**Kick-off: mobile tool-handling robot and its rack**

Machining shops still walk tool holders between store and machine by hand. Our machine-tool dealers want a driverless vehicle with a robot arm that does it, sold with a matching rack. We plan 150 sets a year. It is a premium product: uptime counts for more than the last saving.

**The work**
- Holders are BT30: 31.75 mm gauge diameter, 46 mm flange, 22 mm collet nut, about 0.56 kg.
- The hand must also lift gauges and probes of up to 3.5 kg, and must keep hold when power fails.
- Carry at least 12 holders a trip. At least 70 in the rack must be within the arm's reach.
- Customers fit their own hands, so the arm ends in an ISO 9409-1-50-4-M6 flange.

**The site**
- Doors are 800 mm wide. The vehicle must turn round in a 1.5 m aisle with the arm stowed.
- Ramps rise up to 5 %. Travel at 1.2 m/s or more.
- The rack's bay is 750 mm wide, 500 mm deep and 2 m high, against a wall.
- Expect coolant mist, drips and fine chips.
- People share the aisles, so ISO 3691-4 applies. A stop button must be in reach from either side.

**Power and mass**
- Eight hours on a charge at a mean 340 W, from 48 V.
- Robot, rack and a working set of holders together weigh at most 350 kg, for the dealers' tail lifts.

**Service**
- A dealer's fitter works alone with hand tools. Battery and fuses must come within reach without taking anything off the top.

**Our shop**
- We are a sheet-metal and machining firm. Our press brake folds up to 1 m.
- Moulds and dies must pay for themselves on a few hundred parts a year.

## Design

**What one trip asks for**

Two loads matter. The everyday one is a 0.56 kg holder. The rare one is 3.5 kg in the fingers with the arm stretched out. The vehicle must carry both up a 5 % ramp. I take 240 kg loaded, so climbing needs 240 × 9.81 × 0.05 = 118 N, and 2 % rolling resistance adds 47 N.

**Turning in the aisle, gripping on the ramp**

Two driven wheels stand in the middle of the length, so the vehicle spins about its own centre. Over its bumpers it is 1,160 long and 710 wide, and its rounded corners sweep a circle of 1.28 m. With the driven axle at one end, 420 mm from the middle, the same body would sweep about 2.07 m and fail.

Four castors carry the deck rigidly, which keeps it steady under the arm. At a ramp's foot the floor then drops 420 × 0.05 / 2 = 10.5 mm away from the middle, and rigid drive wheels would hang in the air. Each wheel therefore sits on a 150 mm swing arm with ±5° of travel, which is 13 mm each way. An 11.5 N/mm spring of 4.5 mm wire and the module's weight press each tyre down with about 730 N. At the ramp's foot about 540 N is left. The pair then needs a friction coefficient of 165 / 1,080 = 0.15, which a dry floor gives and an oily one may not. Wire of 4 mm would leave only 350 N there and ask for 0.24. Over a sill a tyre bears up to 970 N, so the gearbox is bought for 1,000 N across its shaft. The drive's pull comes on top, and the tyre's middle lies 45 mm out, past the shaft's end, so the maker must still confirm the rating there, or a stronger one be chosen.

Each 400 W servo with a 20:1 gearbox is rated at 24 N m, or 24 / 0.0825 = 290 N at the tyre. Its 1,040°/s makes 1.5 m/s on the 165 mm wheel.

The castors keep about 890 N. Even with their trail turned inward they stand 220 mm from the centre line, so they resist about 195 N m of roll. The stretched arm asks for about 104.

**Reaching below the deck and above the shoulder**

The arm controller is 268 mm high and sets the cabinet, which puts the deck at 630. The four carriers that I count on stand at 325 to 1,225. A SCARA would need a 900 mm column that also reaches 300 mm below the deck, and it could not follow tilted carriers. A six-axis arm does both. Its links are 425 and 392 mm. It stands 280 mm behind the middle, which leaves the front of the deck for the tray.

The tray holds 15 holders on an acetal plate. The plate stands on 100 mm pillars, so the pull studs hang 35 mm clear of the tray's floor.

**Six joints from two modules**

Three large and three small joints share one layout: strain wave gear of 101:1, frameless motor, pin brake, two encoders and a drive board.

- **Shoulder.** The load asks for 3.5 × 9.81 × 1.14 = 39 N m, the gripper about 15 and the links an estimated 50. That makes about 104 N m, against 87 rated and 150 peak.
- **Wrist.** On wrist 1 the load alone asks for 3.5 × 9.81 × 0.322 = 11.1 N m. Gripper and links bring that to about 14, against 10 rated and 28 peak.
- **Structure.** The upper arm tube is 86 mm across, with ends bored to 80.5. It sees about 10 MPa at peak torque, so stiffness sets its size.

Full load may pass through the stretched poses but may not be parked there on the motors alone. A larger module would cure that, but it would add mass at every joint below it. Everyday holders stay within the ratings.

**Taking a holder by its nut**

In the rack the 46 mm flanges stand only 10 to 11 mm apart, and a 10 mm finger could not open between them. The 22 mm nuts leave 34 mm or more, so the fingers take the nut. Each 7075 finger has two seats with 45° walls that centre the nut and lock under its shoulder. One is slanted by 50° and reaches over a full front row. The other lies across the finger for side access.

Air would need a compressor on board and would let go when pressure falls. Instead, a gear motor turns an M6 screw in a bronze double rack, which swings both fingers on parallel links. At 20 % screw efficiency, 0.8 N m gives about 1,000 N on the rack. Each finger then gets 500 × 10 / 75 = 67 N. The 3.5 kg load spreads each finger with only 17 N, and so shallow a thread cannot be driven backwards.

**A rack the arm can see into**

Five carriers of 20 pockets stand 300 mm apart. They tilt forward by 17°, so the hand reaches the back row under the next carrier. Acetal inserts keep steel off the tapers, and troughs shield them from below, though these drain on to the carrier beneath. Before release they need a closed floor that drains to one side. The rack measures 680 × 452 × 1,800 and is anchored through its back. Ten openings take away half of the back's 19 kg. With a solid one, the set and 70 holders would come to 348 kg before wires and paint.

**Wires through the joints, power from the tail**

Power and CAN run through the hollow joints, so only the short tool cable at the wrist lies outside, where it could catch on a rack. A full turn twists the wires over 128 mm in a large joint: 360 / 0.128 = 2,800° a metre. In a small one it is 360 / 0.098 = 3,700°, close to the 3,950° that its wire bears. Ties and grommets hold them on both sides of each joint, so no plug is worked.

The 48 V, 80 Ah pack has NMC cells. In LiFePO4 it would weigh about 37 kg and need a larger bay. NMC needs only 3,840 / 17.1 = 225 Wh a litre to fit this one, and stays within 28 kg, but it burns more readily and ages sooner. The pack feeds a fused power board over 6 mm² wire. Its 24 V rail is taken ahead of the wheel contactor, so brakes and safety controller stay alive during a stop. Splash walls keep the wheels' spray off the electronics and filters hold back chips, but their 45 ppi foam lets fine mist through.

A scanner guards the nose. The tail has two obstacle sensors and a bumper that leads the display bezel by 15 mm, so the vehicle reverses at only 0.1 m/s. The arm can reach out above the scanner's plane, so the wheels are enabled only while it is stowed.

**What 150 a year pays for**

- **Joint housings and caps.** Three of each size make 450 a year. That should carry a wax die for A356 investment castings and a mould for ABS caps.
- **Elbow.** At 150 a year it is sand cast round one core.
- **Chassis, skins and carriers.** Laser-cut sheet, folded or rolled, then welded or screwed. The longest fold is 628 mm.
- **Rack sides.** The channels are 1,795 mm long and beyond our brake. They are roll formed, and one profile serves all 900 a year. That is a low number for a set of rolls; folding them outside on a longer brake would do as well.
- **Pockets, hood and cable bridges.** Nylon powder printing, which needs no tool.
- **Deck.** 8 mm aluminium. Steel of that thickness would weigh about 28 kg more and break the mass limit.

Reducers, motors, bearings, castors, battery, scanner, controllers and latches are bought.

**Building and reaching in**

The chassis is welded, then takes castors and drive modules. Long screws draw the springs down from above. Electronics, battery and cabinet frame follow, and the base is wired while it is open. Skirts, controller, pendant, doors and deck close it. The arm is joined from the foot outward. The gripper is tried on the bench and goes on with four M4 screws.

For service, the tail hatch uncovers the pack, its plugs and its two screws. The power board's fuses lie behind a side skirt and a small cover. The two on boards inside the arm are electronic, and reset when its supply is switched off and on.

**Against the brief**

- 12 holders a trip: met, 15.
- 70 within reach: 80 on the four lower carriers, to be tested. The vehicle docks at three distances to serve them. The top carrier's back row can be served only when the pocket in front is empty.
- 3.5 kg: the arm lifts it in motion on peak torque, but not for parking at full stretch. How long the motors bear the heat of that must be worked out. To stand there it must set its pin brakes, which hold 230 N m at the shoulder and 37 at the wrist. The fingers' hold on a long, heavy gauge is to be tested.
- Grip without power: met by the screw, whose 20 % efficiency is well under the 50 % above which a thread can run back.
- ISO 9409-1-50-4-M6 flange: met, four M6 on a 50 mm circle round a 31.5 mm recess.
- 800 mm door: met, 710. Aisle of 1.5 m: met, 1.28.
- 5 % ramp: met for travel, 13 mm against 10.5. Grip on oily floors is to be tested; if the tyres slip, they need a softer, grooved tread, as stiffer springs would overload the gearbox over a sill.
- 1.2 m/s: met, 1.5.
- Rack bay: met, 680 × 452 × 1,800.
- Eight hours: met. They take 340 × 8 = 2.72 kWh, and the pack still holds 48 × 80 × 0.8 = 3.07 kWh when aged to 80 %, at which it is replaced. One of 60 Ah would have to give up 94 % of its charge when new, and would fall short when aged. That one failed cell doesn't set the next alight is to be tested.
- 350 kg: not shown yet. The estimate is about 330 with the 56 holders drawn, and 330 + 14 × 0.56 = 338 with 70. Wires and paint come on top, so the set must be weighed, and lightened if it is over. A full rack and tray hold 59 more than drawn and would exceed the limit, at 330 + 59 × 0.56 = 363. Question to the buyer: may the holders ride up separately?
- Stop button in reach from either side: missed. Each flank has one, but it sits 228 mm above the floor, so people must stoop for it. Both must move up to the deck's edges, at 630 mm, clear of the arm. Still to be worked out are mounts that leave the doors and the deck free to come off, and a way for both stop circuits up through the cabinet. The model below doesn't have this yet, and its release waits for it. ISO 3691-4: open. The nose's scanner is blind to people beside the tail, where the arm stands, so a second scanner or another guard must be added there, and the whole then tested.
- Mist and chips: to be tested, once the filters have a finer mat or the cabinet is cooled without outside air. Life of the twisted wires: to be tested.
- Battery and fuses without unloading the top: met for the pack and the power board. The pack's own 30 A fuse comes out with it, but its maker must say whether a fitter can change it. Fuses that melt would have to be changed inside the arm, so the two there are electronic. The 28 kg pack is heavy for one fitter to lift. Each dealer therefore gets a hand-cranked lifting table that drops to the tray's 74 mm, so that the pack slides across.
- Cost: not costed. Whether dies, moulds and rolls pay for themselves must be worked out from quotes before they are ordered.

design.py (build123d, millimetres) builds the pieces and their assembly, and ends with product, the parts list, where each made piece names the folder of its shop programs. Its other words: bodies: what moves as one, the first standing still; joins: how the copies of a body hold; joints: a tree, each at 0 in the pose drawn; stops: copies that meet at the end of a range; loops: pins that close a linkage; couples: gears, screws, belts and cables; rolls: how it runs on the floor; springs: their two ends; order: each copy with the way it comes from, and how far; show: about six seconds of the product at work; along: threaded on before the wire is fixed; yearly: how many are made in a year; spec: the ratings, loads, sizes and flows of such a product; drives: what moves each axis; tools: tool points with their payload; harnesses: wires and cables with their ends, holds and runs, cut to length. Part 1 of 5:

FILE: design.py
"""Mobile tool-handling robot: laser-guided base, cabinet, six-axis arm, gripper and tray, beside its tool rack."""
import math
from collections import defaultdict
from functools import cache, partial
from types import SimpleNamespace as Sizes

from build123d import *


# ---- Body. The vehicle drives toward +y; its tail, with display and pendant, faces -y.
HALF_W, HALF_L, CORNER_R, SKIN = 325, 550, 80, 1.5
SKIRT_Z0, SKIRT_Z1, PANEL_Z0, PANEL_Z1, DECK_T = 22, 283, 301, 622, 8
DECK_Z = PANEL_Z1 + DECK_T
IN_W, IN_L, IN_R = HALF_W - SKIN, HALF_L - SKIN, CORNER_R - SKIN
SEAM, HATCH_X, SIDE_Y = 1, 193, 215
LIGHT_X, LIGHT_Y, LIGHT_Z0, LIGHT_Z1, LENS_T = 213, 360, 248, 267, 3
SLOT_Y, SLOT_Z0, SLOT_Z1 = 254, 171.5, 219.5
BUMPER_Y, BUMPER_Z0, BUMPER_Z1, BUMPER_OUT = 300, 25, 58, 30  # leads the bezel by 15: 5 to switch, and 10 to stop from the reversing speed of 0.1 m/s
WINDOW_X, WINDOW_Z, WINDOW_W, WINDOW_H, WINDOW_DEEP = 162, 222, 48, 42, 18
PANE_W, PANE_H, SENSOR_DEEP = 34, 30, 14
STOP_Z, STOP_W, STOP_H, STOP_DEEP = 228, 110, 50, 22
BEZEL_W, BEZEL_H, BEZEL_Z, BEZEL_OUT, BEZEL_TILT = 254, 138, 113, 15, 4
DISPLAY_W, DISPLAY_H, DISPLAY_UP = 156, 88, 80
CHARGE_W, CHARGE_Z0, CHARGE_Z1, CHARGE_DEEP = 94, 62, 95, 24
BUTTON_HOLE, BUTTON_DEEP, BUTTON_COLLAR = 22.3, 18, 40  # IEC 60947-5-1
POCKET_WALL = 3.5
POCKET_FLANGE, POCKET_LIP, POCKET_STUD, CHARGE_RIB = 6, 21, (13, 11), 18.5

# ---- Chassis and running gear
PLATE_T, FLOOR_Z, TOP_Z, WEB_T = 8, 36, 271, 4
TAIL_BULKHEAD_Y, NOSE_BULKHEAD_Y = -120, SLOT_Y - WEB_T
SCREW_TOP_Z, SCREW_LOW_Z, SCREW_FLOOR_Z = TOP_Z + PLATE_T / 2, 65, FLOOR_Z - PLATE_T / 2
RAIL_TOP = 72
CASTOR_X, CASTOR_Y, CASTOR_H, CASTOR_D, CASTOR_TRAIL, CASTOR_BOLTS = 245, 420, 100, 75, 25, 60
BRIDGE_T, BRIDGE_W, BRIDGE_SPAN = 6, 100, 160
SCANNER_Y, SCANNER_BOLTS = 455, 60
WHEEL_D, WHEEL_W, TRACK, HUB_D = 165, 45, 540, 145
AXLE_Z = WHEEL_D / 2
SWING_X, SWING_T, SWING_L, SWING_RANGE = 225, 15, 150, 5  # 13 of travel each way; the foot of a 5 % ramp takes 10.5
HORN_Y, HORN_H, TAIL_L, TAIL_H, TAIL_UP = 40, 88.5, 134, 24, 12
PIVOT_D, BUSH_D, BUSH_L, BOSS_D, BOSS_L, EYE_R = 16, 22, 20, 34, 55, 28
BLOCK_W, BLOCK_L, BLOCK_SLOT, PIVOT_PLAY = 95, 60, 61, 0.8  # the end play is that of the free fork, before the pin's screw draws it in
GEARBOX_D, GEARBOX_L, GEARBOX_PILOT, GEARBOX_BOLT_R, GEARBOX_SHAFT = 80, 75, 60, 35, 20
SPRING_D, SPRING_WIRE, SPRING_FITTED, SPRING_FREE, SPRING_COILS = 40, 4.5, 90, 135, 8  # 11.5 N/mm: 730 N on each tyre, and the rest on the castors, which hold 195 N m of roll
BATTERY_W, BATTERY_L, BATTERY_H, BATTERY_Y, BATTERY_Z = 270, 330, 192, -315, 74
BATTERY_PLAY, GUIDE_T, GUIDE_H, GUIDE_FLARE = 1, 2, 40, 15
SHELF_W, SHELF_Z = 410, 142
SPLASH_T, SPLASH_WAY, SPLASH_WAY_D, SERVICE_AT, SERVICE_WAY, SERVICE_SCREWS = 2, (5, 248), 25, (122, 206), (140, 96), (81, 36)
ISOLATOR_AT, ISOLATOR_D, ISOLATOR_SCREWS = (-243, -300), 45, (25, 25)
SHELF_WAY, NOSE_WAY, NOSE_WAY_AT = (172, 38), (92, 20), (35, SHELF_Z + 13)
TAIL_WAY, TAIL_WAY_R, TAIL_WAY_AT = (SHELF_W - 10, 100), 20, (0, 205)
BAY_WAY_W, BAY_COVER_W, BAY_SCREW_X, BAY_SCREW_Z = 108, 150, 62, SLOT_Z0 + 14

# ---- Cabinet
TUBE, TUBE_WALL, TOP_RAIL_H = 30, 2, 20
DOOR_Y, PANEL_X = 415, 227.5
RAIL_X, POST_Y = IN_W - TUBE / 2, DOOR_Y - TUBE / 2
FRAME_Z = TOP_Z + PLATE_T
PANEL_H, PANEL_MID = PANEL_Z1 - PANEL_Z0, (PANEL_Z0 + PANEL_Z1) / 2
PANEL_SCREWS, FLANGE_Y = (-90, 90), HALF_L - 15
LATCH_Y, LATCH_Z, LATCH_W, LATCH_H, LATCH_GRIP = 333, 452, 56, 112, TUBE + SKIN
CATCH_Y, CATCH_D, CATCH_T = 255, 10, 4
NICHE_X, NICHE_Z, NICHE_Y = 185, 363, -465
PENDANT_W, PENDANT_H, PENDANT_T, PENDANT_Z, PENDANT_TILT = 320, 248, 42, 381, 8
SCREEN_W, SCREEN_H, SCREEN_X, SCREEN_UP = 248, 190, -11, 122
PENDANT_STOP, PENDANT_POWER, PORT_X, PORT_UP, PORT_SLOT, PENDANT_TAPER = (135, 137), (135, 192), 122, 42, (30, 10), (10, 130)
HANGER_X, HANGER_UP, HANGER_SHOULDER, HANGER_THREAD, PENDANT_CABLE = 70, 150, 5, 9, (105, 38)
PANEL_FITTINGS = {"Reset switch": (-155, 110), "Brake release switch": (-105, 110), "Power switch": (-45, 110), "Antenna": (10, 110)}
ARM_Y, ARM_PLATE, ARM_PLATE_T, ARM_RAIL = -280, 200, 20, 70
PENDANT_CABLE_D, COIL_D, COIL_L, COIL_TAILS = 5.5, 22, 290, (15, 50)  # the coiled cord, closed; it draws out to four times its length
QUIVER_D, QUIVER_WALL, QUIVER_L, QUIVER_Z, QUIVER_FOOT, CORD_WAY = 32, 1.5, 320, 408, (60, 32), 28  # the tube that it draws back into
CONTROLLER_Y, CONTROLLER_FEET = 160, (255, 140)
GROMMET_AT, GROMMET_D, GROMMET_HOLE = (85, -368), 60, 50
TRAY_W, TRAY_L, TRAY_H, TRAY_Y, TRAY_R, TRAY_WALL, TRAY_DRAFT, TRAY_RIM = 360, 320, 110, 170, 25, 2.5, 3, 6
NEST_T, NEST_PITCH, NEST_D, PILLAR_L, PILLARS = 8, (68, 100), 32.2, 100, (160, 50)  # BT30: gauge diameter 31.75

# ---- Arm
SHOULDER_H, UPPER_ARM, FOREARM, ELBOW_STEP, FLANGE_L = 89.2, 425, 392.25, 121.5, 82.3
UPPER_LEAN, FORE_LEAN, WRIST_LEAN, WRIST_SWING, TOOL_TURN = -32, 60, 63, 13, 15
GEAR_RATIO, CAP_SLANT, CAP_WALL, CAP_DRAFT, GASKET_T, CAP_GAP, BOARD_T = 101, 24, 2.5, 1, 2.5, 1.7, 1.6
SOLENOID_ANGLE, LEAD_ANGLE, LEAD_HOLE, LEAD_SLOT, BOARD_GAP, BRAKE_STROKE = 262, 97, 6.5, 3, 15, 3.5
STAR_UP, STAR_T, WAVE_H, HUB_L, DISC_T, RING_UP = 3, 2, 2.5, 7, 0.6, 11.5
BRAKE_PIN_D, SOLENOID_FOOT = 5, 3
RING_T, RING_NUT_L, RING_NUT_SLOT, RING_PITCH, SLEEVE_COLLAR = 2.5, 5, (2, 1.2), 0.5, 1.5  # DIN 13-3 fine thread
KITE_T, KITE_H, PEG, PEG_NECK = 2.5, 4, 3, 4  # cable bridge
PLUG_L, TUBE_SKIM, GLUE_GAP, TUBE_PIN_D, TUBE_PIN_L = 24, 0.5, 0.1, 3.5, 5
FOOT_D, FOOT_BOLT_R, FOOT_SEAT = 149, 66, 8
ISO_D, ISO_BOLT_R, ISO_RECESS, SOCKET_UP = 63, 25, 31.5, 17  # ISO 9409-1-50-4-M6
ELBOW_REACH = 78
WIRE_ROOM, TOOL_SCREW_SEAT, TOOL_BOARD_D, TOOL_POST_R, TOOL_POST_L = 31, 13, 30.4, 12.4, 6

# A joint's frame: z along its axis toward the cap, x along the side port, origin where the two axes cross.
# seam: down to the next link's face
LARGE = Sizes(
    name="Large", d=118, wall=4, seam=65, port=71, port_d=114, rim=34, cap_top=69, cap_r=7, band=10.4,
    tube_d=86, tube_bore=80, collar_l=10, collar_bore=74,
    gear_d=110, gear_face=-59, case_face=-55, gear_back=-34, spline_d=86, spline_bore=64, case_r=51, out_r=38.5,
    m=4, case_screws=12, out_screws=16, case_screw=30, out_screw=16, port_screws=10, port_screw=12, port_bore=104, spigot_d=103.92, spigot=11, cup_d=90,
    collar=4, web_top=-24, stator_d=85, stator_bore=52, stator_l=24, bearing=(25, 37, 7), bearing_no=6805,
    shaft_mid=28.5, shaft_end=23, shaft_bore=20, sleeve_d=19, sleeve_bore=14, hub_d=28, shield_t=7, shield_r=48.5,
    post_r=46, post_l=30, star_r=26, star_bore=28, wave=(42, 35, 400), tight=0.05, disc_d=44, ring_d=28, lead_r=36, board_d=104, stock=1,
    seal=(22, 28, 4), spoke=6.5, undercut=13, pin_angle=180, motor_amps=8.3, bus_amps=10, bus_d=3.4, tie_z=51)
SMALL = Sizes(
    name="Small", d=77, wall=3, seam=46, port=48.65, port_d=75, rim=23, cap_top=55, cap_r=9, band=8,
    tube_d=75, tube_bore=70, collar_l=2, collar_bore=54,
    gear_d=70, gear_face=-42, case_face=-38.5, gear_back=-25, spline_d=50, spline_bore=36, case_r=32, out_r=22,
    m=3, case_screws=8, out_screws=8, case_screw=20, out_screw=12, port_screws=8, port_screw=10, port_bore=65, spigot_d=64.94, spigot=8.5, cup_d=54,
    collar=3, web_top=-18, stator_d=50, stator_bore=30, stator_l=16, bearing=(17, 26, 5), bearing_no=6803,
    shaft_mid=19.5, shaft_end=15, shaft_bore=12, sleeve_d=11, sleeve_bore=6.5, hub_d=17, shield_t=6, shield_r=29.5,
    post_r=27, post_l=20, star_r=16, star_bore=17.5, wave=(23, 18, 120), tight=0.04, disc_d=30, ring_d=18, lead_r=21, board_d=67, stock=0.8,
    seal=(14, 20, 3), spoke=4.8, undercut=18, pin_angle=0, motor_amps=2.3, bus_amps=3, bus_d=2.2, tie_z=42)
for j in (LARGE, SMALL):
    j.mouth = 2.5 - j.seam  # the slide ring runs between this face and the next link
    j.stator_z = j.web_top + j.wall - 1
    j.shield_z = j.stator_z + j.stator_l + 3
    j.deck = j.shield_z + j.shield_t
    j.thrust_z = j.shield_z - 2 + j.bearing[2]
    j.star_z = j.deck + STAR_UP
    j.board_z = j.deck + BOARD_GAP
    j.post_top = j.board_z + BOARD_T + j.post_l
    j.cup_floor = -j.seam - 1
    j.band_bore = j.port_d - 1.5
    j.seal_z = j.gear_face + 1.5 - j.seal[2]
    j.disc_bore, j.ring_bore = j.shaft_end + 3, j.sleeve_d - 1
    j.hub_z, j.ring_z, j.nut_m = -j.seam - j.spigot, j.deck + RING_UP, j.ring_bore - 1
    j.sleeve_end, j.sleeve_top = j.hub_z - SLEEVE_COLLAR, j.ring_z + RING_T + RING_NUT_L
ELBOW_AXIS = ELBOW_STEP - LARGE.seam
# Sections of the elbow: (x, z) at the inside of the bend, (x, z) at its outside, wall
ELBOW_ROWS = [((57, 11), (-57, 11), 6.5), ((57.3, 13.5), (-53, 42), 5), ((58.2, 15.7), (-36, 71), 4.5), ((60, 17.4), (-8, 89), 4.5),
              ((63, 18.5), (22, 94.5), 4.5), ((66, 18.9), (47, 94.3), 5), ((69, 19), (69, 94), 6.5)]
UPPER_TUBE_L = UPPER_ARM - 2 * (LARGE.port + LARGE.collar_l)
FORE_TUBE_L = FOREARM - ELBOW_REACH - SMALL.port - 2 * SMALL.collar_l

# ---- Gripper: z away from the tool flange, fingers open along y
COUPLING_D, COUPLING_L, BRACKET_T, TOOL_CABLE_X = 75, 21, 2, 50.5
COUPLING_BORE, FRAME_WELLS, FRAME_WELL_D = 36, (14.5, 12.5), 9  # lightening
FRAME_FOOT, FRAME_HALF, FORK_HALF, FORK_Z, FORK_END = COUPLING_L + BRACKET_T, 21, 13.1, 83, 114
FRAME_SCREWS, FRAME_FOOT_T, MOTOR_FACE, MOTOR_SCREW_X, MOTOR_LEAD_Z, MOTOR_LEAD_WAY = (9, 31.5), 8, 78, 8.5, 36, 8
PARTING_Z, UNIT_SCREWS, UNIT_PIN, EAR_T = 14.5, (27.5, 19.5), (0, 27), 2.5  # where the whole gripper parts from its coupling
HOOD_L, HOOD_HALF, HOOD_R, HOOD_END, HOOD_WALL, HOOD_BLEND, HOOD_SCREW = 128, 44, 30, 108, 2.5, 9, (25, 60)
INNER_PIVOT, OUTER_PIVOT, LINK_L, LINK_T = (16, 104), (36, 96), 75, 6
MODULE, PINION_TEETH, PINION_W, KEY_PIN_R = 1, 20, 14, 5.8
FINGER_Y, FINGER_T, FINGER_Z0, FINGER_Z1, FINGER_SCREWS = 4, 10, 187, 246, (193, 201)
FINGER_RANGE = (-2.5, 31)
# A seat for the holder's 22 mm collet nut: floor, depth and corner of a pocket with 45 degree walls, and the depth of the way for the neck
SEAT_W, SEAT_L, SEAT_DEEP, SEAT_R, NECK_DEEP = 8.5, 17, 4.8, 1.5, 3
SLANT_SEAT_Z, SEAT_SLANT, CROSS_SEAT_Z = 234, 50, 213
CAMERA_X, CAMERA_SCREW, DRIVER_SCREW = -40, (19, 70), (19, 64)

# ---- Rack: x from its open front to its back
RACK_AT, RACK_D, RACK_W, RACK_H, RACK_T, BACK_T = (555, -40), 450, 680, 1800, 1.2, 2
CHANNEL_W, CHANNEL_DEEP, CHANNEL_LIP, CAP_LIP, FASCIA = RACK_D / 3, 25, 20, 22, 66
TIE_HOLE_D, TIE_HOLE_END, LIP_HOLE_D, LIP_HOLE_END = 9, 55, 6.5, 15
RACK_IN = RACK_W / 2 - RACK_T - CHANNEL_DEEP
CARRIER_X, CARRIER_Z, CARRIER_PITCH, CARRIER_TILT, LEVELS = 10, 325, 300, 17, 5
CARRIER_W, CARRIER_LIP, CARRIER_T, INSERT_T, TROUGH_DEEP = 130, 22, 2, 6, 115
CARRIER_HALF, TROUGH_HALF, CHEEK_LEDGE = RACK_IN - 1.5, RACK_IN - 18, 14
POCKET_ROWS, POCKET_PITCH, POCKETS = (37, 93), 57, 10
STUD_X, STUD_DROPS, CHEEK_LEAN = CHANNEL_W / 2, (10, 40), 8
HANDLE_D, HANDLE_SPAN, HANDLE_H, HANDLE_R = 6, 104, 22, 9

PITCH = {2: 0.4, 2.5: 0.45, 3: 0.5, 4: 0.7, 5: 0.8, 6: 1, 8: 1.25}
GLAND_M, GLAND_PITCH = 12, 1.5  # EN 60423
CLEAR = {2: 2.4, 2.5: 2.9, 3: 3.4, 4: 4.5, 5: 5.5, 6: 6.6, 8: 9}
CAP_HEAD = {2: 3.8, 2.5: 4.5, 3: 5.5, 4: 7, 5: 8.5, 6: 10, 8: 13}
CLINCH_HOLE, CLINCH_SHANK = {3: 4.2, 4: 5.4, 6: 8.7}, 0.9
TIGHT = {3: 2.98, 4: 3.98, 5: 4.98, 8: 7.98}  # reamed for a pressed m6 dowel
PANEL_HOLE, RIVET_NUT_D, NUT_H, MOUNT_H = 5.2, 7, 4.7, 4.5


# ======================================================================== Features
UP, DOWN, FLIP, SIDES = (0, 0, 1), (0, 0, -1), Rot(180, 0, 0), (1, -1)


def sin(angle):
    return math.sin(math.radians(angle))


def cos(angle):
    return math.cos(math.radians(angle))


def tan(angle):
    return math.tan(math.radians(angle))


def frame(origin, z, x=None):
    """A place at origin whose z axis points along z."""
    return Location(Plane(origin=origin, z_dir=z, x_dir=x))


def ring(radius, count, z=0, start=0, flip=False):
    """Places on a bolt circle."""
    return [Rot(0, 0, start + 360 * k / count) * Pos(radius, 0, z) * Rot(180 * flip, 0, 0) for k in range(count)]


def corners(x, y, z=0):
    return [Pos(sx * x, sy * y, z) for sx in SIDES for sy in SIDES]


def polygon_face(points):
    """A face through points (x, y) or (x, y, size): a size rounds that corner, a negative one chamfers it."""
    spots, runs = [Vector(p[0], p[1]) for p in points], []
    for k, point in enumerate(points):
        here, size = spots[k], point[2] if len(point) > 2 else 0
        back, on = (spots[k - 1] - here).normalized(), (spots[(k + 1) % len(spots)] - here).normalized()
        half = back.get_angle(on) / 2
        cut = size / tan(half) if size > 0 else -size
        crown = here + (back + on).normalized() * (size / sin(half) - size) if size > 0 else None
        runs.append((here + back * cut, crown, here + on * cut))
    edges = []
    for (start, crown, end), (following, _, _) in zip(runs, runs[1:] + runs[:1]):
        if crown is not None:
            edges.append(Edge.make_three_point_arc(start, crown, end))
        elif (end - start).length > 1e-6:
            edges.append(Edge.make_line(start, end))
        if (following - end).length > 1e-6:
            edges.append(Edge.make_line(end, following))
    face = Face(Wire(edges))
    return face if face.normal_at().Z > 0 else -face


class Outline(BaseSketchObject):
    """A closed profile with rounded or chamfered corners."""

    def __init__(self, *points, mode=Mode.ADD):
        super().__init__(polygon_face(points), mode=mode)


class Strip(BaseSketchObject):
    """The section of bent sheet: one face runs through points, the metal lies to its left; a third number is a bend's inside radius."""

    def __init__(self, thickness, *points, mode=Mode.ADD):
        spots = [Vector(p[0], p[1]) for p in points]
        ways = [(b - a).normalized() for a, b in zip(spots, spots[1:])]
        near, far = [], []
        for k, (spot, point) in enumerate(zip(spots, points)):
            before, after = ways[max(k - 1, 0)], ways[min(k, len(ways) - 1)]
            other = spot + Vector(0, 0, 1).cross(before + after) * (thickness / (1 + before.dot(after)))
            turn, inside = before.cross(after).Z, point[2] if len(point) > 2 else thickness
            radii = (0, 0) if abs(turn) < 1e-9 else (inside + thickness, inside)[::1 if turn > 0 else -1]
            near.append((spot.X, spot.Y, radii[0]))
            far.append((other.X, other.Y, radii[1]))
        super().__init__(polygon_face(near + far[::-1]), mode=mode)


class Rod(BasePartObject):
    """A round boss or bore from z0 to z1."""

    def __init__(self, d, z0, z1, bore=0, mode=Mode.ADD):
        solid = Solid.make_cylinder(d / 2, z1 - z0, Plane.XY.offset(z0))
        super().__init__(solid.cut(Solid.make_cylinder(bore / 2, z1 - z0, Plane.XY.offset(z0))) if bore else solid, mode=mode)


class Block(BasePartObject):
    """A pad or cut-out between two x, two y and two z."""

    def __init__(self, xs, ys, zs, mode=Mode.ADD):
        spans = (xs, ys, zs)
        super().__init__(Solid.make_box(*(abs(b - a) for a, b in spans), Plane(tuple(min(s) for s in spans))), mode=mode)


class Drilled(BasePartObject):
    """A hole down from the place; head is a countersink's diameter, and a blind hole ends in the drill's point."""

    def __init__(self, d, depth, head=0, blind=False, mode=Mode.SUBTRACT):
        mouth = [(head / 2 + 1, 1), (d / 2, (d - head) / 2)] if head else [(d / 2, 0)]
        section = polygon_face([(0, mouth[0][1]), *mouth, (d / 2, -depth), (0, -depth - blind * d / 2 / tan(59))])
        super().__init__(Solid.revolve(Plane.XZ * section, 360, Axis.Z), mode=mode)


class Tapped(BasePartObject):
    """A blind metric thread down from the place, drilled three pitches deeper."""

    def __init__(self, m, depth, mode=Mode.SUBTRACT):
        core, floor = round(m - PITCH[m] + 0.01, 1) / 2, -depth - 3 * PITCH[m]
        section = polygon_face([(0, 0), (m / 2, 0), (m / 2, -depth), (core, -depth), (core, floor), (0, floor - core / tan(59))])
        super().__init__(Solid.revolve(Plane.XZ * section, 360, Axis.Z), mode=mode)


class Sockets(BasePartObject):
    """The mouths of a bought unit's sockets."""

    def __init__(self, piece, mode=Mode.SUBTRACT):
        mouths = [(at, *PLUGS[plug]) for plug, at in SOCKETS[piece].values() if plug in PLUGS]
        super().__init__(Part([at * Solid.make_box(w, h, deep, Plane((-w / 2, -h / 2, -deep))) for at, w, h, deep in mouths]), mode=mode)


CUT = Mode.SUBTRACT


# ======================================================================== Standard parts
def make_screw(standard, m, length):
    """ISO 4762 cap, ISO 7380 button or ISO 10642 countersunk screw."""
    head = {"ISO4762": [(m / 2, 0), (CAP_HEAD[m] / 2, 0), (CAP_HEAD[m] / 2, m, -m / 10)],
            "ISO7380": [(m / 2, 0), (0.95 * m, 0), (0.88 * m, 0.22 * m), (0.4 * m, 0.55 * m)],
            "ISO10642": [(m / 2, -0.62 * m), (1.12 * m, 0)]}[standard]
    top = head[-1][1]
    with BuildPart() as screw:
        with BuildSketch(Plane.XZ):
            Outline((0, -length), (m / 2, -length, -m / 10), *head, (0, top))
        revolve(axis=Axis.Z)
        with BuildSketch(Plane.XY.offset(top)):
            RegularPolygon((0.4 if standard == "ISO4762" else 0.31) * m, 6, major_radius=False)
        extrude(amount=-0.4 * m, mode=CUT)
    return screw.part


def make_hex_screw(m, flats, height, length):
    with BuildPart() as screw:
        with BuildSketch():
            RegularPolygon(flats / 2, 6, major_radius=False)
        extrude(amount=height)
        Rod(m, -length, 0)
    return screw.part


def make_dowel(d, length):
    with BuildPart() as dowel:
        with BuildSketch(Plane.XZ):
            Outline((0, 0), (d / 2, 0, -d / 10), (d / 2, length, -d / 10), (0, length))
        revolve(axis=Axis.Z)
    return dowel.part


def make_spring_pin(d, length):
    """Drawn as it sits in its hole; free, it is 0.4 larger."""
    with BuildPart() as pin:
        Rod(d + 0.04, -length, 0, bore=0.6 * d)
        Block((0, d), (-0.15, 0.15), (-length, 0), mode=CUT)
    return pin.part


def make_ring(d, bore, length):
    with BuildPart() as tube:
        with BuildSketch():
            Circle(d / 2)
            Circle(bore / 2, mode=CUT)
        extrude(amount=length)
    return tube.part


def make_spacer(m, length):
    """Hexagon spacer, male below and female above."""
    with BuildPart() as spacer:
        with BuildSketch():
            RegularPolygon({2: 4, 3: 5, 6: 10}[m] / 2, 6, major_radius=False)
        extrude(amount=length)
        Rod(m, -1.5 * m - 1, 0)
        Rod(m, length - 2.5 * m, length, mode=CUT)
    return spacer.part


def make_clinch_nut(m):
    d, height = {3: (6.3, 1.5), 4: (7.9, 2), 6: (11, 4)}[m]
    with BuildPart() as nut:
        Rod(d, 0, height, bore=m)
        Rod(CLINCH_HOLE[m], -CLINCH_SHANK, 0, bore=m)
    return nut.part


def make_bush(hole, length, wall):
    with BuildPart() as bush:
        Rod(hole - 0.1, -length, 0, bore=hole - 2 * wall)
        Rod(hole + 3 * wall, 0, wall, bore=hole - 2 * wall)
    return bush.part


def make_edge_trim(slot, sheet, corner=0):
    """Rubber channel round a slot, or round a window with that corner radius; z = 0 is the sheet's upper face."""
    with BuildPart() as trim:
        for z, depth, grow in ((1, 1, 6), (0, sheet, 0), (-sheet, 2, 1.4)):
            with BuildSketch(Plane.XY.offset(z)):
                for more, mode in ((grow, Mode.ADD), (-2, CUT)):
                    if corner:
                        RectangleRounded(slot[0] + more, slot[1] + more, corner + more / 2, mode=mode)
                    else:
                        SlotOverall(slot[0] + more, slot[1] + more, mode=mode)
            extrude(amount=-depth)
    return trim.part


def make_rivet_nut():
    with BuildPart() as nut:
        with BuildSketch(Plane.XZ):
            Outline((2.5, 0), (RIVET_NUT_D / 2 + 1, 0), (RIVET_NUT_D / 2, -1), (RIVET_NUT_D / 2, -11, -0.4), (2.5, -11))
        revolve(axis=Axis.Z)
    return nut.part


def make_stud(length):
    with BuildPart() as stud:
        Rod(5, 0, length)
    return stud.part


def make_magnet():
    with BuildPart() as magnet:
        Rod(CATCH_D, 0, CATCH_T)
    return magnet.part


def make_nut(m, flats, height, insert=0):
    with BuildPart() as nut:
        with BuildSketch():
            RegularPolygon(flats / 2, 6, major_radius=False)
            Circle(m / 2, mode=CUT)
        extrude(amount=height)
        if insert:
            Rod(flats - 1, height, height + insert, bore=m)
    return nut.part


def make_tie_mount():
    with BuildPart() as mount:
        Block((-9.5, 9.5), (-9.5, 9.5), (0, 1.5))
        Block((-4.5, 4.5), (-3, 3), (0, MOUNT_H))
        Block((-2.5, 2.5), (-3, 3), (1.5, 3.3), mode=CUT)
    return mount.part


def make_gland():
    with BuildPart() as gland:
        with BuildSketch(Plane.XZ):
            Outline((0, -8), (6, -8), (6, 5.5), (8.35, 5.5), (8.35, 16), (6, 22), (0, 22))
        revolve(axis=Axis.Z)
        with BuildSketch():
            RegularPolygon(7.5, 6, major_radius=False)
        extrude(amount=3.5)
        Rod(PENDANT_CABLE_D - 0.04, -8, 22, mode=CUT)
    return gland.part


def make_insert():
    with BuildPart() as insert:
        Rod(4, -4, 0, bore=3)
    return insert.part


# ======================================================================== Arm joints
def port_face(j):
    """The side port's face; z points out of it."""
    return Pos(j.port, 0, 0) * Rot(0, 90, 0)


def rim_plane(j, lift=0):
    """The slanted face on which the cap sits."""
    return Plane(origin=(0, 0, j.rim), x_dir=(cos(CAP_SLANT), 0, sin(CAP_SLANT)), z_dir=(-sin(CAP_SLANT), 0, cos(CAP_SLANT))).offset(lift)


def coupling_screws(j):
    """The radial screws of a coupling, about the port's face."""
    return [at * Rot(0, 90, 0) for at in ring(j.port_d / 2 - 0.2, j.port_screws, -j.spigot / 2, 180 / j.port_screws)]


def case_screws(j, z):
    return ring(j.case_r, j.case_screws, z, 45 - 180 / j.case_screws, flip=True)


def output_screws(j, z):
    return ring(j.out_r, j.out_screws, z, 180 / j.out_screws, flip=True)


def shield_screws(j, z):
    return ring(j.shield_r, 4, z, 45)


def posts(j, z):
    return ring(j.post_r, 3, z, 60)


def solenoid_place(j):
    return Rot(0, 0, SOLENOID_ANGLE) * Pos(j.star_r + 1.5, 0, j.deck)


def solenoid_screws(z):
    return [Pos(3, side * 8, z) for side in SIDES]


@cache
def housing_bodies(name):
    """The T-shaped skin of a housing and its three cored rooms: under the cap, in the port, and for the gear."""
    j = LARGE if name == "Large" else SMALL
    inside, far = j.d - 2 * j.wall, 120
    with BuildPart() as skin:
        with Locations(Rot(0, 0, 180)):
            Rod(j.d, j.mouth - j.stock, j.cap_top)
        with Locations(port_face(j)):
            Rod(j.port_d, -j.port, j.stock)
        fillet(skin.edges().filter_by(GeomType.BSPLINE), 2)
        split(bisect_by=rim_plane(j), keep=Keep.BOTTOM)
    with BuildPart() as cap_room:
        Rod(inside, j.web_top, far)
        with BuildSketch(Plane.XY.offset(j.web_top)) as sleeve:
            Circle(j.stator_d / 2 + j.wall)
            Rectangle(j.d, 8, rotation=45)
            Rectangle(j.d, 8, rotation=-45)
            fillet([v for v in sleeve.vertices() if math.hypot(v.X, v.Y) < inside / 2], 2)
            Circle(j.stator_d / 2 - j.stock - 1, mode=CUT)
        extrude(amount=j.shield_z + j.stock - j.web_top, mode=CUT)
        fillet([e for e in cap_room.edges().group_by(Axis.Z)[0] if (e @ 0.5).X < 5 or math.hypot((e @ 0.5).X, (e @ 0.5).Y) < inside / 2 - 1], 0.8)
        Rod(j.bearing[1] - 4, j.gear_back - j.stock, j.web_top)
    with BuildPart() as port_room:
        with Locations(port_face(j)):
            Rod(j.port_bore - 2 * j.stock, -j.port, far - j.port)
        Rod(j.d - 1, -far, j.web_top, mode=CUT)
        Rod(inside, j.web_top, far, mode=CUT)
    with BuildPart() as gear_room:
        Rod(j.gear_d - 2 * j.stock, -far, j.gear_back - j.stock)
    return skin.part, cap_room.part, port_room.part, gear_room.part


def make_joint_housing(j):
    skin, *rooms = housing_bodies(j.name)
    with BuildPart() as housing:
        add(skin)
        for room in rooms:
            add(room, mode=CUT)
        # Mouth, gear seat, stator seat, bearing seat and shield face
        Rod(j.d + 2, j.mouth - 2, j.mouth, mode=CUT)
        with BuildSketch(Plane.XZ):
            Outline((0, j.mouth), (j.gear_d / 2 + 0.4, j.mouth), (j.gear_d / 2, j.mouth + 0.4), (j.gear_d / 2, j.gear_back), (0, j.gear_back))
            Outline((0, j.stator_z), (j.stator_d / 2, j.stator_z), (j.stator_d / 2, j.shield_z, -0.4), (j.d / 2 - j.wall - 1, j.shield_z),
                    (j.d / 2 - j.wall - 1, j.shield_z + 2), (0, j.shield_z + 2))
        revolve(axis=Axis.Z, mode=CUT)
        with Locations((0, 0, j.web_top)):
            Drilled(j.bearing[1], j.bearing[2], head=j.bearing[1] + 0.6)
        with Locations(*case_screws(j, j.gear_back)):
            Drilled(j.m, j.web_top - j.gear_back)
        with Locations(*shield_screws(j, j.shield_z)):
            Tapped(3, 7.5)
        # Port seat and its coupling screws
        with Locations(port_face(j)):
            Rod(j.port_d + 2, 0, 2, mode=CUT)
            Drilled(j.port_bore, j.spigot + 0.5, head=j.port_bore + 0.6)
            with Locations(*coupling_screws(j)):
                Drilled(CLEAR[j.m], 7, head=2.24 * j.m)
    return housing.part


def cap_body(j, wall=0):
    """The cap's drafted, crowned skin, or with wall the room under it, before the slanted rim is cut."""
    low = j.rim - j.d / 2 * tan(CAP_SLANT) - 2
    shoulder = j.d / 2 - (j.cap_top - low) * tan(CAP_DRAFT) - wall
    top = j.cap_top - wall
    with BuildPart() as body:
        with BuildSketch(Plane.XZ):
            Outline((0, low), (j.d / 2 - wall, low), (shoulder, top - 1, j.cap_r - wall), (shoulder / 3, top, 4 * j.d), (0, top))
        revolve(axis=Axis.Z)
        # Screw wells from outside; their bosses stand in the room
        floor, radius = (j.post_top, 4.6) if wall else (j.post_top + 2, 3.1)
        with Locations(*posts(j, floor)):
            Cone(radius, radius + 12 * tan(CAP_DRAFT), 12, align=(Align.CENTER, Align.CENTER, Align.MIN), mode=CUT)
    return body.part


def make_joint_cap(j):
    skin, room = cap_body(j), cap_body(j, CAP_WALL)
    with BuildPart() as cap:
        add(skin)
        add(room, mode=CUT)
        split(bisect_by=rim_plane(j, CAP_GAP), keep=Keep.TOP)
        with Locations(*posts(j, j.post_top + 2)):
            Drilled(CLEAR[3] + 0.2, 2)
    return cap.part


def make_cap_gasket(j):
    """Closed-cell foam, drawn free; the cap squeezes it by a third."""
    with BuildPart() as gasket:
        with BuildSketch():
            for radius, mode in ((j.d / 2 - 0.3, Mode.ADD), (j.d / 2 - j.wall - 0.4, CUT)):
                Ellipse(radius / cos(CAP_SLANT), radius, mode=mode)
        extrude(amount=GASKET_T)
    return gasket.part


def make_seam_band(j):
    """Drawn at its free size; it is stretched over the coupling."""
    return make_ring(j.port_d + 2.6, j.band_bore, j.band)


def make_slide_ring(j):
    return make_ring(j.d - 0.5, j.gear_d - 0.7, 2)


def gear_hub(j):
    """The profile by which foot and flanges sit on the circular spline, from the seam over the shaft seal's seat to the sleeve's bore."""
    top = -j.seam + j.collar
    return [(j.gear_d / 2 - 0.5, -j.seam), (j.gear_d / 2 - 0.5, top, -0.4), (j.spline_d / 2, top), (j.spline_d / 2, j.gear_face),
            (j.spline_bore / 2 - 0.01, j.gear_face), (j.spline_bore / 2 - 0.01, j.gear_face + 2, -0.4),
            (j.seal[1] / 2, j.gear_face + 2, -0.4), (j.seal[1] / 2, j.seal_z), (j.sleeve_d / 2, j.seal_z)]


def sleeve_hub(j):
    """The profile of the hub that stands in the cup and gives the cable sleeve its long seat."""
    return [(j.sleeve_d / 2, j.hub_z, -0.4), (j.hub_d / 2, j.hub_z), (j.hub_d / 2, j.cup_floor), (j.cup_d / 2, j.cup_floor)]


def make_output_flange(j):
    with BuildPart() as flange:
        with BuildSketch(Plane.XZ):
            Outline(*sleeve_hub(j), (j.cup_d / 2, j.hub_z), (j.spigot_d / 2, j.hub_z, -0.6), (j.spigot_d / 2, -j.seam), *gear_hub(j))
        revolve(axis=Axis.Z)
        with Locations(*output_screws(j, j.cup_floor)):
            Drilled(CLEAR[j.m], 12)
        with Locations((0, 0, -j.seam)), Locations(*coupling_screws(j)):
            Drilled(j.m, j.port_screw + 1)
    return flange.part


def make_arm_foot():
    j, sole = LARGE, -SHOULDER_H
    with BuildPart() as foot:
        with BuildSketch(Plane.XZ):
            Outline(*sleeve_hub(j), (j.cup_d / 2, sole, -0.5), (FOOT_D / 2, sole, -0.5),
                    (FOOT_D / 2, sole + 18, 4), (j.d / 2 + 2, -j.seam), *gear_hub(j))
        revolve(axis=Axis.Z)
        with Locations(*output_screws(j, j.cup_floor)):
            Drilled(CLEAR[j.m], 12)
        with BuildSketch(Plane.XY.offset(sole + FOOT_SEAT)):
            with PolarLocations(FOOT_BOLT_R + 10, 4, 45):
                RectangleRounded(35, 15, 6.1)
        extrude(amount=20, mode=CUT)
        with Locations(*ring(FOOT_BOLT_R, 4, sole + FOOT_SEAT, 45)):
            Drilled(8.5, FOOT_SEAT)
        with Locations(*ring(FOOT_BOLT_R - 3, 2, sole, flip=True)):  # locating pins
            Drilled(8.03, 10, blind=True)
    return foot.part


def tool_posts(z):
    return ring(TOOL_POST_R, 2, z, 90, flip=True)


def make_tool_flange():
    j, face = SMALL, -FLANGE_L
    with BuildPart() as flange:  # ISO 9409-1-50-4-M6
        with BuildSketch(Plane.XZ):
            Outline((j.sleeve_d / 2, j.hub_z), (WIRE_ROOM / 2, j.hub_z), (WIRE_ROOM / 2, face + 6), (ISO_RECESS / 2, face + 6), (ISO_RECESS / 2, face, -0.5),
                    (ISO_D / 2, face, -0.5), (ISO_D / 2, face + 6.5), (j.port_d / 2, face + 6.5, -1), (j.port_d / 2, -j.seam, -0.4), *gear_hub(j))
        revolve(axis=Axis.Z)
        with Locations(*output_screws(j, face)):
            Drilled(CLEAR[j.m], 45)
            Drilled(6, FLANGE_L + j.cup_floor - TOOL_SCREW_SEAT)
        with Locations(*[at * FLIP for at in tool_posts(j.gear_face + 2)]):
            Drilled(2, 15)
            Drilled(CLEAR[3], 8)
        with Locations(*ring(ISO_BOLT_R, 4, face, 45, flip=True)):
            Tapped(6, 10)
        with Locations(*ring(ISO_BOLT_R, 1, face, 90, flip=True)):
            Drilled(6, 8, blind=True)
        with Locations(frame((j.port_d / 2 - 1, 0, face + SOCKET_UP), (1, 0, 0))):  # M8 x 1 tool socket on a spot face
            Rod(12, 0, 2, mode=CUT)
            Drilled(8, 9)
            Drilled(7, 25)
    return flange.part


def rotor_seats(j):
    """The ground seats, from the gear up: diameter, from, to. The seal runs on the first; the ends are pressed into their hubs; the bearing seats are k5."""
    end, seat, low = j.shaft_end + j.tight, j.bearing[0] + 0.006, j.gear_face + 3
    return [(j.seal[0], j.seal_z + 0.5, low), (end, low, low + 8), (seat, low + 8, j.web_top), (seat, j.shield_z - 2, j.thrust_z), (end, j.thrust_z, j.star_z + HUB_L + DISC_T)]


def make_rotor_shaft(j, stock=0):
    bore, mid, magnets = j.shaft_bore / 2, j.shaft_mid / 2, j.stator_z + 3
    seats = [(d / 2 + stock, z0, z1) for d, z0, z1 in rotor_seats(j)]
    lower = [point for r, z0, z1 in seats[:3] for point in ((r, z0, -0.3 - stock), (r, z1))]
    lower[2] = (seats[1][0], seats[1][1] + 1)  # a cone leads the wave generator on
    upper = [point for r, z0, z1 in seats[3:] for point in ((r, z0), (r, z1, -0.3 - stock))]
    with BuildPart() as shaft:
        with BuildSketch(Plane.XZ):
            Outline((bore, lower[0][1]), *lower, (mid, j.web_top), (mid, magnets - 2), (mid + 1.5, magnets - 2), (mid + 1.5, magnets), (mid, magnets),
                    (mid, j.shield_z - 2, -0.3), *upper, (bore, upper[-1][1]))
        revolve(axis=Axis.Z)
    return shaft.part


def make_end_shield(j):
    rim, pilot, seat, low = j.d / 2 - j.wall - 1.5, j.stator_d / 2 - 0.01, j.bearing[1] / 2 + 0.01, j.shield_z - 2
    lip = low + j.bearing[2] + 0.3
    with BuildPart() as shield:
        with BuildSketch(Plane.XZ):
            Outline((seat, low, -0.4), (pilot, low, -0.4), (pilot, j.shield_z), (rim, j.shield_z, -0.3), (rim, j.deck, -1),
                    (seat - 2, j.deck), (seat - 2, lip), (seat, lip))
        revolve(axis=Axis.Z)
        with Locations(*shield_screws(j, j.deck)):
            Drilled(CLEAR[3], 10)
        with Locations(*posts(j, j.deck)):
            Drilled(3, 10)
        with Locations(solenoid_place(j)), Locations(*solenoid_screws(0)):
            Drilled(3, 10)
        with Locations(*ring(j.lead_r, 1, j.deck, LEAD_ANGLE)):
            Drilled(LEAD_HOLE, 10)
    return shield.part


def make_cable_sleeve(j):
    """Pressed into the output's hub, it keeps the wires off the rotor and carries the output encoder's ring between a shoulder and a nut."""
    bore, tight, skin, seat, tip = j.sleeve_bore / 2, (j.sleeve_d + j.tight) / 2, j.sleeve_d / 2 - 0.05, j.ring_bore / 2 - 0.005, j.nut_m / 2
    collar, seat_end = j.hub_d / 2 - 1, j.ring_z + RING_T
    with BuildPart() as sleeve:
        with BuildSketch(Plane.XZ):
            Outline((bore, j.sleeve_end, 2.5), (collar, j.sleeve_end, -0.4), (collar, j.hub_z), (tight, j.hub_z), (tight, j.seal_z - 0.4), (skin, j.seal_z), (skin, j.ring_z),
                    (seat, j.ring_z), (seat, seat_end - 0.5), (tip, seat_end), (tip, j.sleeve_top, -0.35), (bore, j.sleeve_top, 0.6))
        revolve(axis=Axis.Z)
    return sleeve.part


def make_ring_nut(j, slotted=True, bore=None):
    """Clamps the encoder's ring. It is undone through the board's hole, and the output flange then draws out with its sleeve."""
    rim, bore, relief = j.sleeve_d / 2 + 0.5, (bore or j.nut_m) / 2, j.nut_m / 2 + 0.2
    with BuildPart() as nut:
        with BuildSketch(Plane.XZ):
            Outline((relief, 0), (rim, 0), (rim, RING_NUT_L, -0.3), (bore, RING_NUT_L), (bore, 1), (relief, 1))
        revolve(axis=Axis.Z)
        if slotted:
            Block((-rim, rim), (-RING_NUT_SLOT[0] / 2, RING_NUT_SLOT[0] / 2), (RING_NUT_L - RING_NUT_SLOT[1], RING_NUT_L), mode=CUT)
    return nut.part


def bridge_pegs(j):
    """The middles (x, z) of a cable bridge's two necks: one stands beside the joint's axis, the other hangs over the board's edge."""
    return ((j.bus_d + PEG) / 2, j.tie_z), (j.board_d / 2 - 5, j.tie_z - KITE_H - PEG_NECK)


def make_cable_bridge(j):
    """Slid over two of the board's posts and shut in by the cap. The bus is tied to its pegs, so that no twist or pull reaches a plug."""
    top = j.tie_z - PEG_NECK / 2
    with BuildPart() as bridge:
        with BuildSketch(Plane.XY.offset(top)):
            for leg in posts(j, 0)[::2]:
                for x, _ in bridge_pegs(j):
                    SlotCenterPoint((leg.position + Vector(x, 0)) / 2, (x, 0), KITE_T)
        extrude(amount=-KITE_H)
        for (x, z), side in zip(bridge_pegs(j), SIDES):
            with Locations((x, 0, z)):
                Block((-PEG / 2, PEG / 2), (-PEG / 2, PEG / 2), (-side * (PEG_NECK / 2 + KITE_H), side * PEG_NECK / 2))
                Block((-PEG / 2, PEG / 2), (-PEG, PEG), (side * PEG_NECK / 2, side * (PEG_NECK / 2 + 1.5)))
        with Locations(*posts(j, j.board_z + BOARD_T)[::2]):
            Rod(8.2, 0, j.post_l - 0.1)
            Rod(6, 0, j.post_l, mode=CUT)
    return bridge.part


def make_sleeve_grommet(j):
    """Grips the wrists' bus in the sleeve's mouth, where the next link has no cable bridge."""
    with BuildPart() as grommet:
        Rod(j.sleeve_bore + 4, 0, 3, bore=SMALL.bus_d - 0.1)
        Rod(j.sleeve_bore + 0.3, -8, 0, bore=j.sleeve_bore - 3)
    return grommet.part


def make_shaft_seal(j):
    """Its lip faces the reducer's grease, and is drawn as it lies on the shaft."""
    lip, rim, width = j.seal[0] / 2, j.seal[1] / 2 + 0.05, j.seal[2]
    with BuildPart() as seal:
        with BuildSketch(Plane.XZ):
            Outline((lip + 0.6, 0), (rim, 0, -0.3), (rim, width), (rim - 0.9, width), (rim - 0.9, 1), (lip + 1.3, 1), (lip + 1.1, width - 0.3),
                    (lip + 0.4, width - 0.3), (lip, width - 0.8))
        revolve(axis=Axis.Z)
    return seal.part


def make_brake_star(j):
    """The spokes are undercut, so that they bear square on the pin's side and cannot push it back."""
    root, reach, tip = j.star_r - 4.5, 5, j.spoke / 2
    heel = tip - reach * tan(j.undercut)
    with BuildPart() as star:
        with BuildSketch() as plan:
            Circle(root)
            with PolarLocations(j.star_r, 6, 30):
                Outline((-reach, -heel), (0, -tip, 1), (0, tip, 1), (-reach, heel))
            fillet([v for v in plan.vertices() if abs(math.hypot(v.X, v.Y) - root) < 0.01 and abs(v.Y) > 0.01], 1.5)
            Circle(j.star_bore / 2 + 0.15, mode=CUT)
        extrude(amount=STAR_T)
    return star.part


def make_thrust_collar(j):
    """Holds the upper bearing's inner ring, and is the brake star's friction face."""
    bore, rim, top = j.shaft_end / 2, j.wave[0] / 2, j.star_z - j.thrust_z
    with BuildPart() as collar:
        with BuildSketch(Plane.XZ):
            Outline((bore, 0, -0.3), (j.shaft_mid / 2, 0), (j.shaft_mid / 2, top - 2.5), (rim, top - 2.5, -0.3), (rim, top), (bore, top))
        revolve(axis=Axis.Z)
    return collar.part


def make_encoder_hub(j):
    """Its sleeve carries the star and bottoms on the thrust collar, which sets the wave spring's height; its spigot centres the disc."""
    bore, rim, pilot, seat = j.shaft_end / 2, j.disc_d / 2 - 0.5, j.wave[1] / 2 - 0.25, STAR_T + WAVE_H
    step = [(j.star_bore / 2, seat - 2), (pilot, seat - 2)] if 2 * pilot > j.star_bore else []
    with BuildPart() as hub:
        with BuildSketch(Plane.XZ):
            Outline((bore, 0, -0.3), (j.star_bore / 2, 0, -0.2), *step, (pilot, seat), (rim, seat, -0.3), (rim, HUB_L),
                    (j.disc_bore / 2 - 0.01, HUB_L), (j.disc_bore / 2 - 0.01, HUB_L + DISC_T), (bore, HUB_L + DISC_T))
        revolve(axis=Axis.Z)
    return hub.part


def board_ways(j):
    """Where motor and brake leads come up through a joint's board: place and diameter. A slot lets them in with their plugs on."""
    return [(ring(j.lead_r, 1, 0, LEAD_ANGLE)[0], 7), (ring(j.star_r + 11.5, 1, 0, SOLENOID_ANGLE)[0], 5)]


def make_joint_board(j):
    with BuildPart() as board:
        with BuildSketch():
            Circle(j.board_d / 2)
            with Locations((j.board_d / 2, 0)):
                Rectangle(10, j.board_d, mode=CUT)
            Circle(j.sleeve_d / 2 + 1, mode=CUT)
            with Locations(*posts(j, 0)):
                Circle(1.6, mode=CUT)
            for at, d in board_ways(j):
                with Locations(at):
                    Circle(d / 2, mode=CUT)
                    Rectangle(j.board_d, LEAD_SLOT, align=(Align.MIN, Align.CENTER), mode=CUT)
        extrude(amount=BOARD_T)
    return board.part


def make_tool_board():
    with BuildPart() as board:
        with BuildSketch():
            Circle(TOOL_BOARD_D / 2)
            Circle(2.75, mode=CUT)
            with PolarLocations(TOOL_POST_R, 2, 90):
                Circle(CLEAR[2] / 2, mode=CUT)
        extrude(amount=BOARD_T)
    return board.part


def make_flexspline(j):
    """Hat flexspline with the outer ring of the crossed roller bearing."""
    with BuildPart() as case:
        Rod(j.gear_d - 0.02, j.case_face, j.gear_back, bore=j.spline_d + 4.06)
        Rod(j.gear_d - 1, j.gear_back - 0.8, j.gear_back, bore=j.spline_bore - 1.4)
        Rod(j.spline_bore - 0.1, j.gear_face + 3, j.gear_back, bore=j.spline_bore - 1.4)
        with Locations(*case_screws(j, j.case_face)):
            Drilled(CLEAR[j.m], 25)
    return case.part


def make_circular_spline(j):
    """Circular spline with the inner ring of the crossed roller bearing."""
    with BuildPart() as spline:
        Rod(j.spline_d + 4, j.gear_face, j.gear_back - 1.5, bore=j.spline_bore)
        with Locations(*output_screws(j, j.gear_face)):
            Drilled(j.m, 3 * j.m)
    return spline.part


def make_wave_generator(j):
    return make_ring(j.spline_bore - 1.5, j.shaft_end, 8)


def make_stator(j):
    with BuildPart() as stator:
        Rod(j.stator_d - 0.04, 0, j.stator_l - 3, bore=j.stator_bore)
        with BuildSketch(Plane.XY.offset(j.stator_l - 3)):  # coil ends of the 18 slots
            with PolarLocations((j.stator_d + j.stator_bore) / 4, 18, LEAD_ANGLE):
                SlotOverall((j.stator_d - j.stator_bore) / 2 - 1, j.stator_bore / 6.5)
        extrude(amount=3)
    return stator.part


def make_rotor(j):
    return make_ring(j.stator_bore - 1, j.shaft_mid + 0.04, j.stator_l - 6)


def make_outer_race(j):
    return make_ring(j.bearing[1], j.shaft_mid + 0.4, j.bearing[2])


def make_inner_race(j):
    return make_ring(j.shaft_mid + 0.3, j.bearing[0], j.bearing[2])

def make_solenoid():
    with BuildPart() as coil:
        Block((0, 14), (-5, 5), (0, 8))
        Block((0, 6.5), (-11.5, 11.5), (0, SOLENOID_FOOT))
        with Locations(*solenoid_screws(SOLENOID_FOOT)):
            Drilled(CLEAR[3], SOLENOID_FOOT)
        with Locations(frame((0, 0, 4), (1, 0, 0))):
            Rod(BRAKE_PIN_D + 0.06, 0, 5, mode=CUT)
            Rod(BRAKE_PIN_D + 1.56, 5, 9 + BRAKE_STROKE, mode=CUT)
    return coil.part


def make_brake_pin():
    with BuildPart() as pin:
        with Locations(frame((0, 0, 4), (1, 0, 0))):
            Rod(BRAKE_PIN_D, -0.7, 10)
            Rod(BRAKE_PIN_D + 1.5, 5 + BRAKE_STROKE, 9 + BRAKE_STROKE)
    return pin.part


def make_read_head():
    with BuildPart() as head:
        Block((0, 7), (-4.5, 4.5), (-3.4, 0))
    return head.part


# ======================================================================== Arm links
def tube_pin(j):
    """The spring pin that clocks a collar in its tube and backs up the glue; z = 0 is the tube's end."""
    return Rot(0, 0, j.pin_angle) * frame((j.tube_d / 2, 0, PLUG_L / 2), (1, 0, 0))


def make_tube_collar(j):
    seat, rim, plug = j.spigot_d / 2, j.port_d / 2, (j.tube_bore + TUBE_SKIM) / 2 - GLUE_GAP
    flare = [(rim, 2), (j.tube_d / 2 + 3, 3, 6)] if j.tube_d < j.port_d else []
    bore = j.collar_bore / 2
    with BuildPart() as collar:
        with BuildSketch(Plane.XZ):
            Outline((bore, -j.spigot, -1), (seat, -j.spigot, -0.6), (seat, 0), (rim, 0), *flare, (j.tube_d / 2, j.collar_l), (plug, j.collar_l),
                    (plug, j.collar_l + PLUG_L, -1), (plug - 2.5, j.collar_l + PLUG_L), (plug - 2.5, j.collar_l + 3), (bore, j.collar_l))
        revolve(axis=Axis.Z)
        with Locations(*coupling_screws(j)):
            if flare:
                Tapped(j.m, j.port_screw + 1.5)
            else:
                Drilled(j.m, j.port_screw + 1)
        with Locations(Pos(0, 0, j.collar_l) * tube_pin(j)):
            Drilled(TUBE_PIN_D, 2 * TUBE_PIN_L)
    return collar.part


def make_link_tube(j, length):
    """Both ends are bored true for the collars."""
    with BuildPart() as tube:
        Rod(j.tube_d, 0, length, bore=j.tube_bore)
        with Locations(Pos(), Pos(0, 0, length) * FLIP):
            Rod(j.tube_bore + TUBE_SKIM, 0, PLUG_L + 1, mode=CUT)
            with Locations((0, 0, PLUG_L + 1.5)):
                Cone((j.tube_bore + TUBE_SKIM) / 2, j.tube_bore / 2, 1, mode=CUT)
            with Locations(tube_pin(j)):
                Drilled(TUBE_PIN_D, TUBE_PIN_L)
    return tube.part


def make_upper_arm_tube():
    return make_link_tube(LARGE, UPPER_TUBE_L)


def make_forearm_tube():
    return make_link_tube(SMALL, FORE_TUBE_L)


ELBOW_PORTS = ((LARGE, FLIP), (SMALL, Pos(ELBOW_REACH, 0, ELBOW_AXIS) * Rot(0, 90, 0)))


def elbow_body(hollow=False, past=0):
    """The elbow's skin, or its core; past lengthens both ends."""
    with BuildPart() as body:
        for inner, outer, wall in ELBOW_ROWS:
            a, b = Vector(inner[0], 0, inner[1]), Vector(outer[0], 0, outer[1])
            with BuildSketch(Plane(origin=(a + b) / 2, x_dir=a - b, z_dir=(a - b).cross(Vector(0, 1, 0)))):
                Circle((a - b).length / 2 - wall * hollow)
        loft()
        big, small = body.faces().filter_by(GeomType.PLANE).sort_by(Axis.X)
        extrude(big, amount=big.center().Z + past)
        extrude(small, amount=ELBOW_REACH - small.center().X + past)
    return body.part


def make_elbow():
    skin, core = elbow_body(), elbow_body(hollow=True, past=2)
    with BuildPart() as elbow:
        add(skin)
        add(core, mode=CUT)
        for j, face in ELBOW_PORTS:
            with Locations(face):
                Drilled(j.port_bore, j.spigot + 0.3, head=j.port_bore + 0.6)
                with Locations(*coupling_screws(j)):
                    Drilled(CLEAR[j.m], 7, head=2.24 * j.m)
    return elbow.part


def make_tool_socket():
    with BuildPart() as socket:
        Rod(8, -7, 8)
        Rod(11, 0, 2)
    return socket.part


def make_tool_plug():
    with BuildPart() as plug:
        Rod(11, 2, 19)
        with Locations(frame((0, 0, 14), (1, 0, 0))):
            Rod(9, 0, 20)
        Rod(8, 2, 8.5, mode=CUT)
    return plug.part


# ======================================================================== Gripper
def across(y, z, x=0):
    """A place on a finger pivot; z points along +x."""
    return frame((x, y, z), (1, 0, 0), (0, 1, 0))


def hood_screws(y):
    return [frame((sx * HOOD_SCREW[0], sy * y, HOOD_SCREW[1]), (0, sy, 0)) for sy in SIDES for sx in SIDES]


def side_screws(side, spot, lift=0):
    return [frame((side * (FRAME_HALF + lift), sy * spot[0], spot[1]), (side, 0, 0)) for sy in SIDES]


def make_gripper_coupling():
    with BuildPart() as coupling:  # ISO 9409-1-50-4-M6
        with BuildSketch(Plane.XZ):
            Outline((12, -4), (ISO_RECESS / 2 - 0.02, -4, -0.6), (ISO_RECESS / 2 - 0.02, 0), (COUPLING_D / 2, 0, -1.5), (COUPLING_D / 2, PARTING_Z, -0.5),
                    (COUPLING_BORE / 2, PARTING_Z, -0.5), (COUPLING_BORE / 2, 3), (12, 3))
        revolve(axis=Axis.Z)
        with Locations(*ring(ISO_BOLT_R, 4, PARTING_Z, 45)):
            Drilled(CLEAR[6], PARTING_Z)
            Drilled(11, PARTING_Z - 8)
        with Locations(*ring(ISO_BOLT_R, 1, 0, -90, flip=True)):
            Drilled(6.03, 8, blind=True)
        with Locations(*corners(*UNIT_SCREWS, PARTING_Z)):
            Tapped(4, 9)
        with Locations((*UNIT_PIN, PARTING_Z)):
            Drilled(4.03, 7, blind=True)
    return coupling.part


def make_gripper_base():
    """The gripper is built and tried on it at the bench. A pilot and a pin place it on the coupling, and four screws beside the frame hold it there."""
    pilot = COUPLING_BORE / 2 - 0.02
    with BuildPart() as base:
        with BuildSketch(Plane.XZ):
            Outline((15, PARTING_Z - 3), (pilot, PARTING_Z - 3, -0.6), (pilot, PARTING_Z), (COUPLING_D / 2, PARTING_Z, -0.5), (COUPLING_D / 2, COUPLING_L, -0.5), (15, COUPLING_L))
        revolve(axis=Axis.Z)
        for d, spots in ((4, corners(*FRAME_SCREWS)), (CLEAR[4], corners(*UNIT_SCREWS)), (TIGHT[4], [UNIT_PIN])):
            with Locations((0, 0, COUPLING_L)), Locations(*spots):
                Drilled(d, COUPLING_L - PARTING_Z)
    return base.part


def make_gripper_bracket():
    """Closes the hood toward the wrist; its two ears take the hood's screws."""
    half, ear, gap = HOOD_HALF - HOOD_WALL, HOOD_SCREW[0] + 7, HOOD_WALL + 0.4
    with BuildPart() as bracket:
        with BuildSketch():
            RectangleRounded(HOOD_L - 2 * gap, 2 * (HOOD_HALF - gap), HOOD_R - gap)
            with Locations((0, half), (0, -half)):  # bend reliefs
                Rectangle(2 * (ear + BRACKET_T), 15, mode=CUT)
        extrude(amount=BRACKET_T)
        with BuildSketch(Plane.YZ):
            top = HOOD_SCREW[1] - COUPLING_L + 7
            Strip(BRACKET_T, (-half, top), (-half, 0, 4), (half, 0, 4), (half, top))
        extrude(amount=ear, both=True)
        with Locations(*corners(*FRAME_SCREWS, BRACKET_T), *corners(*UNIT_SCREWS, BRACKET_T)):
            Drilled(CLEAR[4], BRACKET_T)
        Rod(COUPLING_BORE, 0, BRACKET_T, mode=CUT)
        with Locations((TOOL_CABLE_X, 0, BRACKET_T)):
            Drilled(11, BRACKET_T)
        with Locations((0, 0, -COUPLING_L)), Locations(*hood_screws(half)):
            Drilled(CLINCH_HOLE[4], BRACKET_T)
    return bracket.part


def make_gripper_collar():
    """Fairs the hood into the wrist."""
    with BuildPart() as collar:
        with BuildSketch(Plane.XY.offset(COUPLING_L)):
            RectangleRounded(HOOD_L, 2 * HOOD_HALF, HOOD_R)
        extrude(amount=-HOOD_BLEND - 0.5)
        fillet(collar.edges().group_by(Axis.Z)[0], HOOD_BLEND)
        Rod(COUPLING_D + 5, 2, COUPLING_L)
        Rod(COUPLING_D + 0.6, 0, COUPLING_L, mode=CUT)
        with Locations((TOOL_CABLE_X, 0, COUPLING_L)):
            Drilled(13, COUPLING_L)
    return collar.part


def make_gripper_hood():
    with BuildPart() as hood:
        for wall, mode in ((0, Mode.ADD), (HOOD_WALL, CUT)):
            with BuildPart(mode=mode) as body:
                for z, inset in ((COUPLING_L + 0.2, wall), (FORK_Z + 1, wall), (HOOD_END - wall, wall + 6)):
                    with BuildSketch(Plane.XY.offset(z)):
                        RectangleRounded(HOOD_L - 2 * inset, 2 * (HOOD_HALF - inset), HOOD_R - inset)
                loft(ruled=True)
                fillet(body.edges().group_by(Axis.Z)[-1], 9 - wall)
        Block((-FRAME_HALF - 0.6, FRAME_HALF + 0.6), (-60, 60), (FORK_Z - 0.5, HOOD_END), mode=CUT)
        with Locations((CAMERA_X, 0, HOOD_END)):
            Drilled(29, 8)
        with Locations(*hood_screws(HOOD_HALF)):
            Drilled(CLEAR[4] + 0.3, HOOD_WALL)
    return hood.part
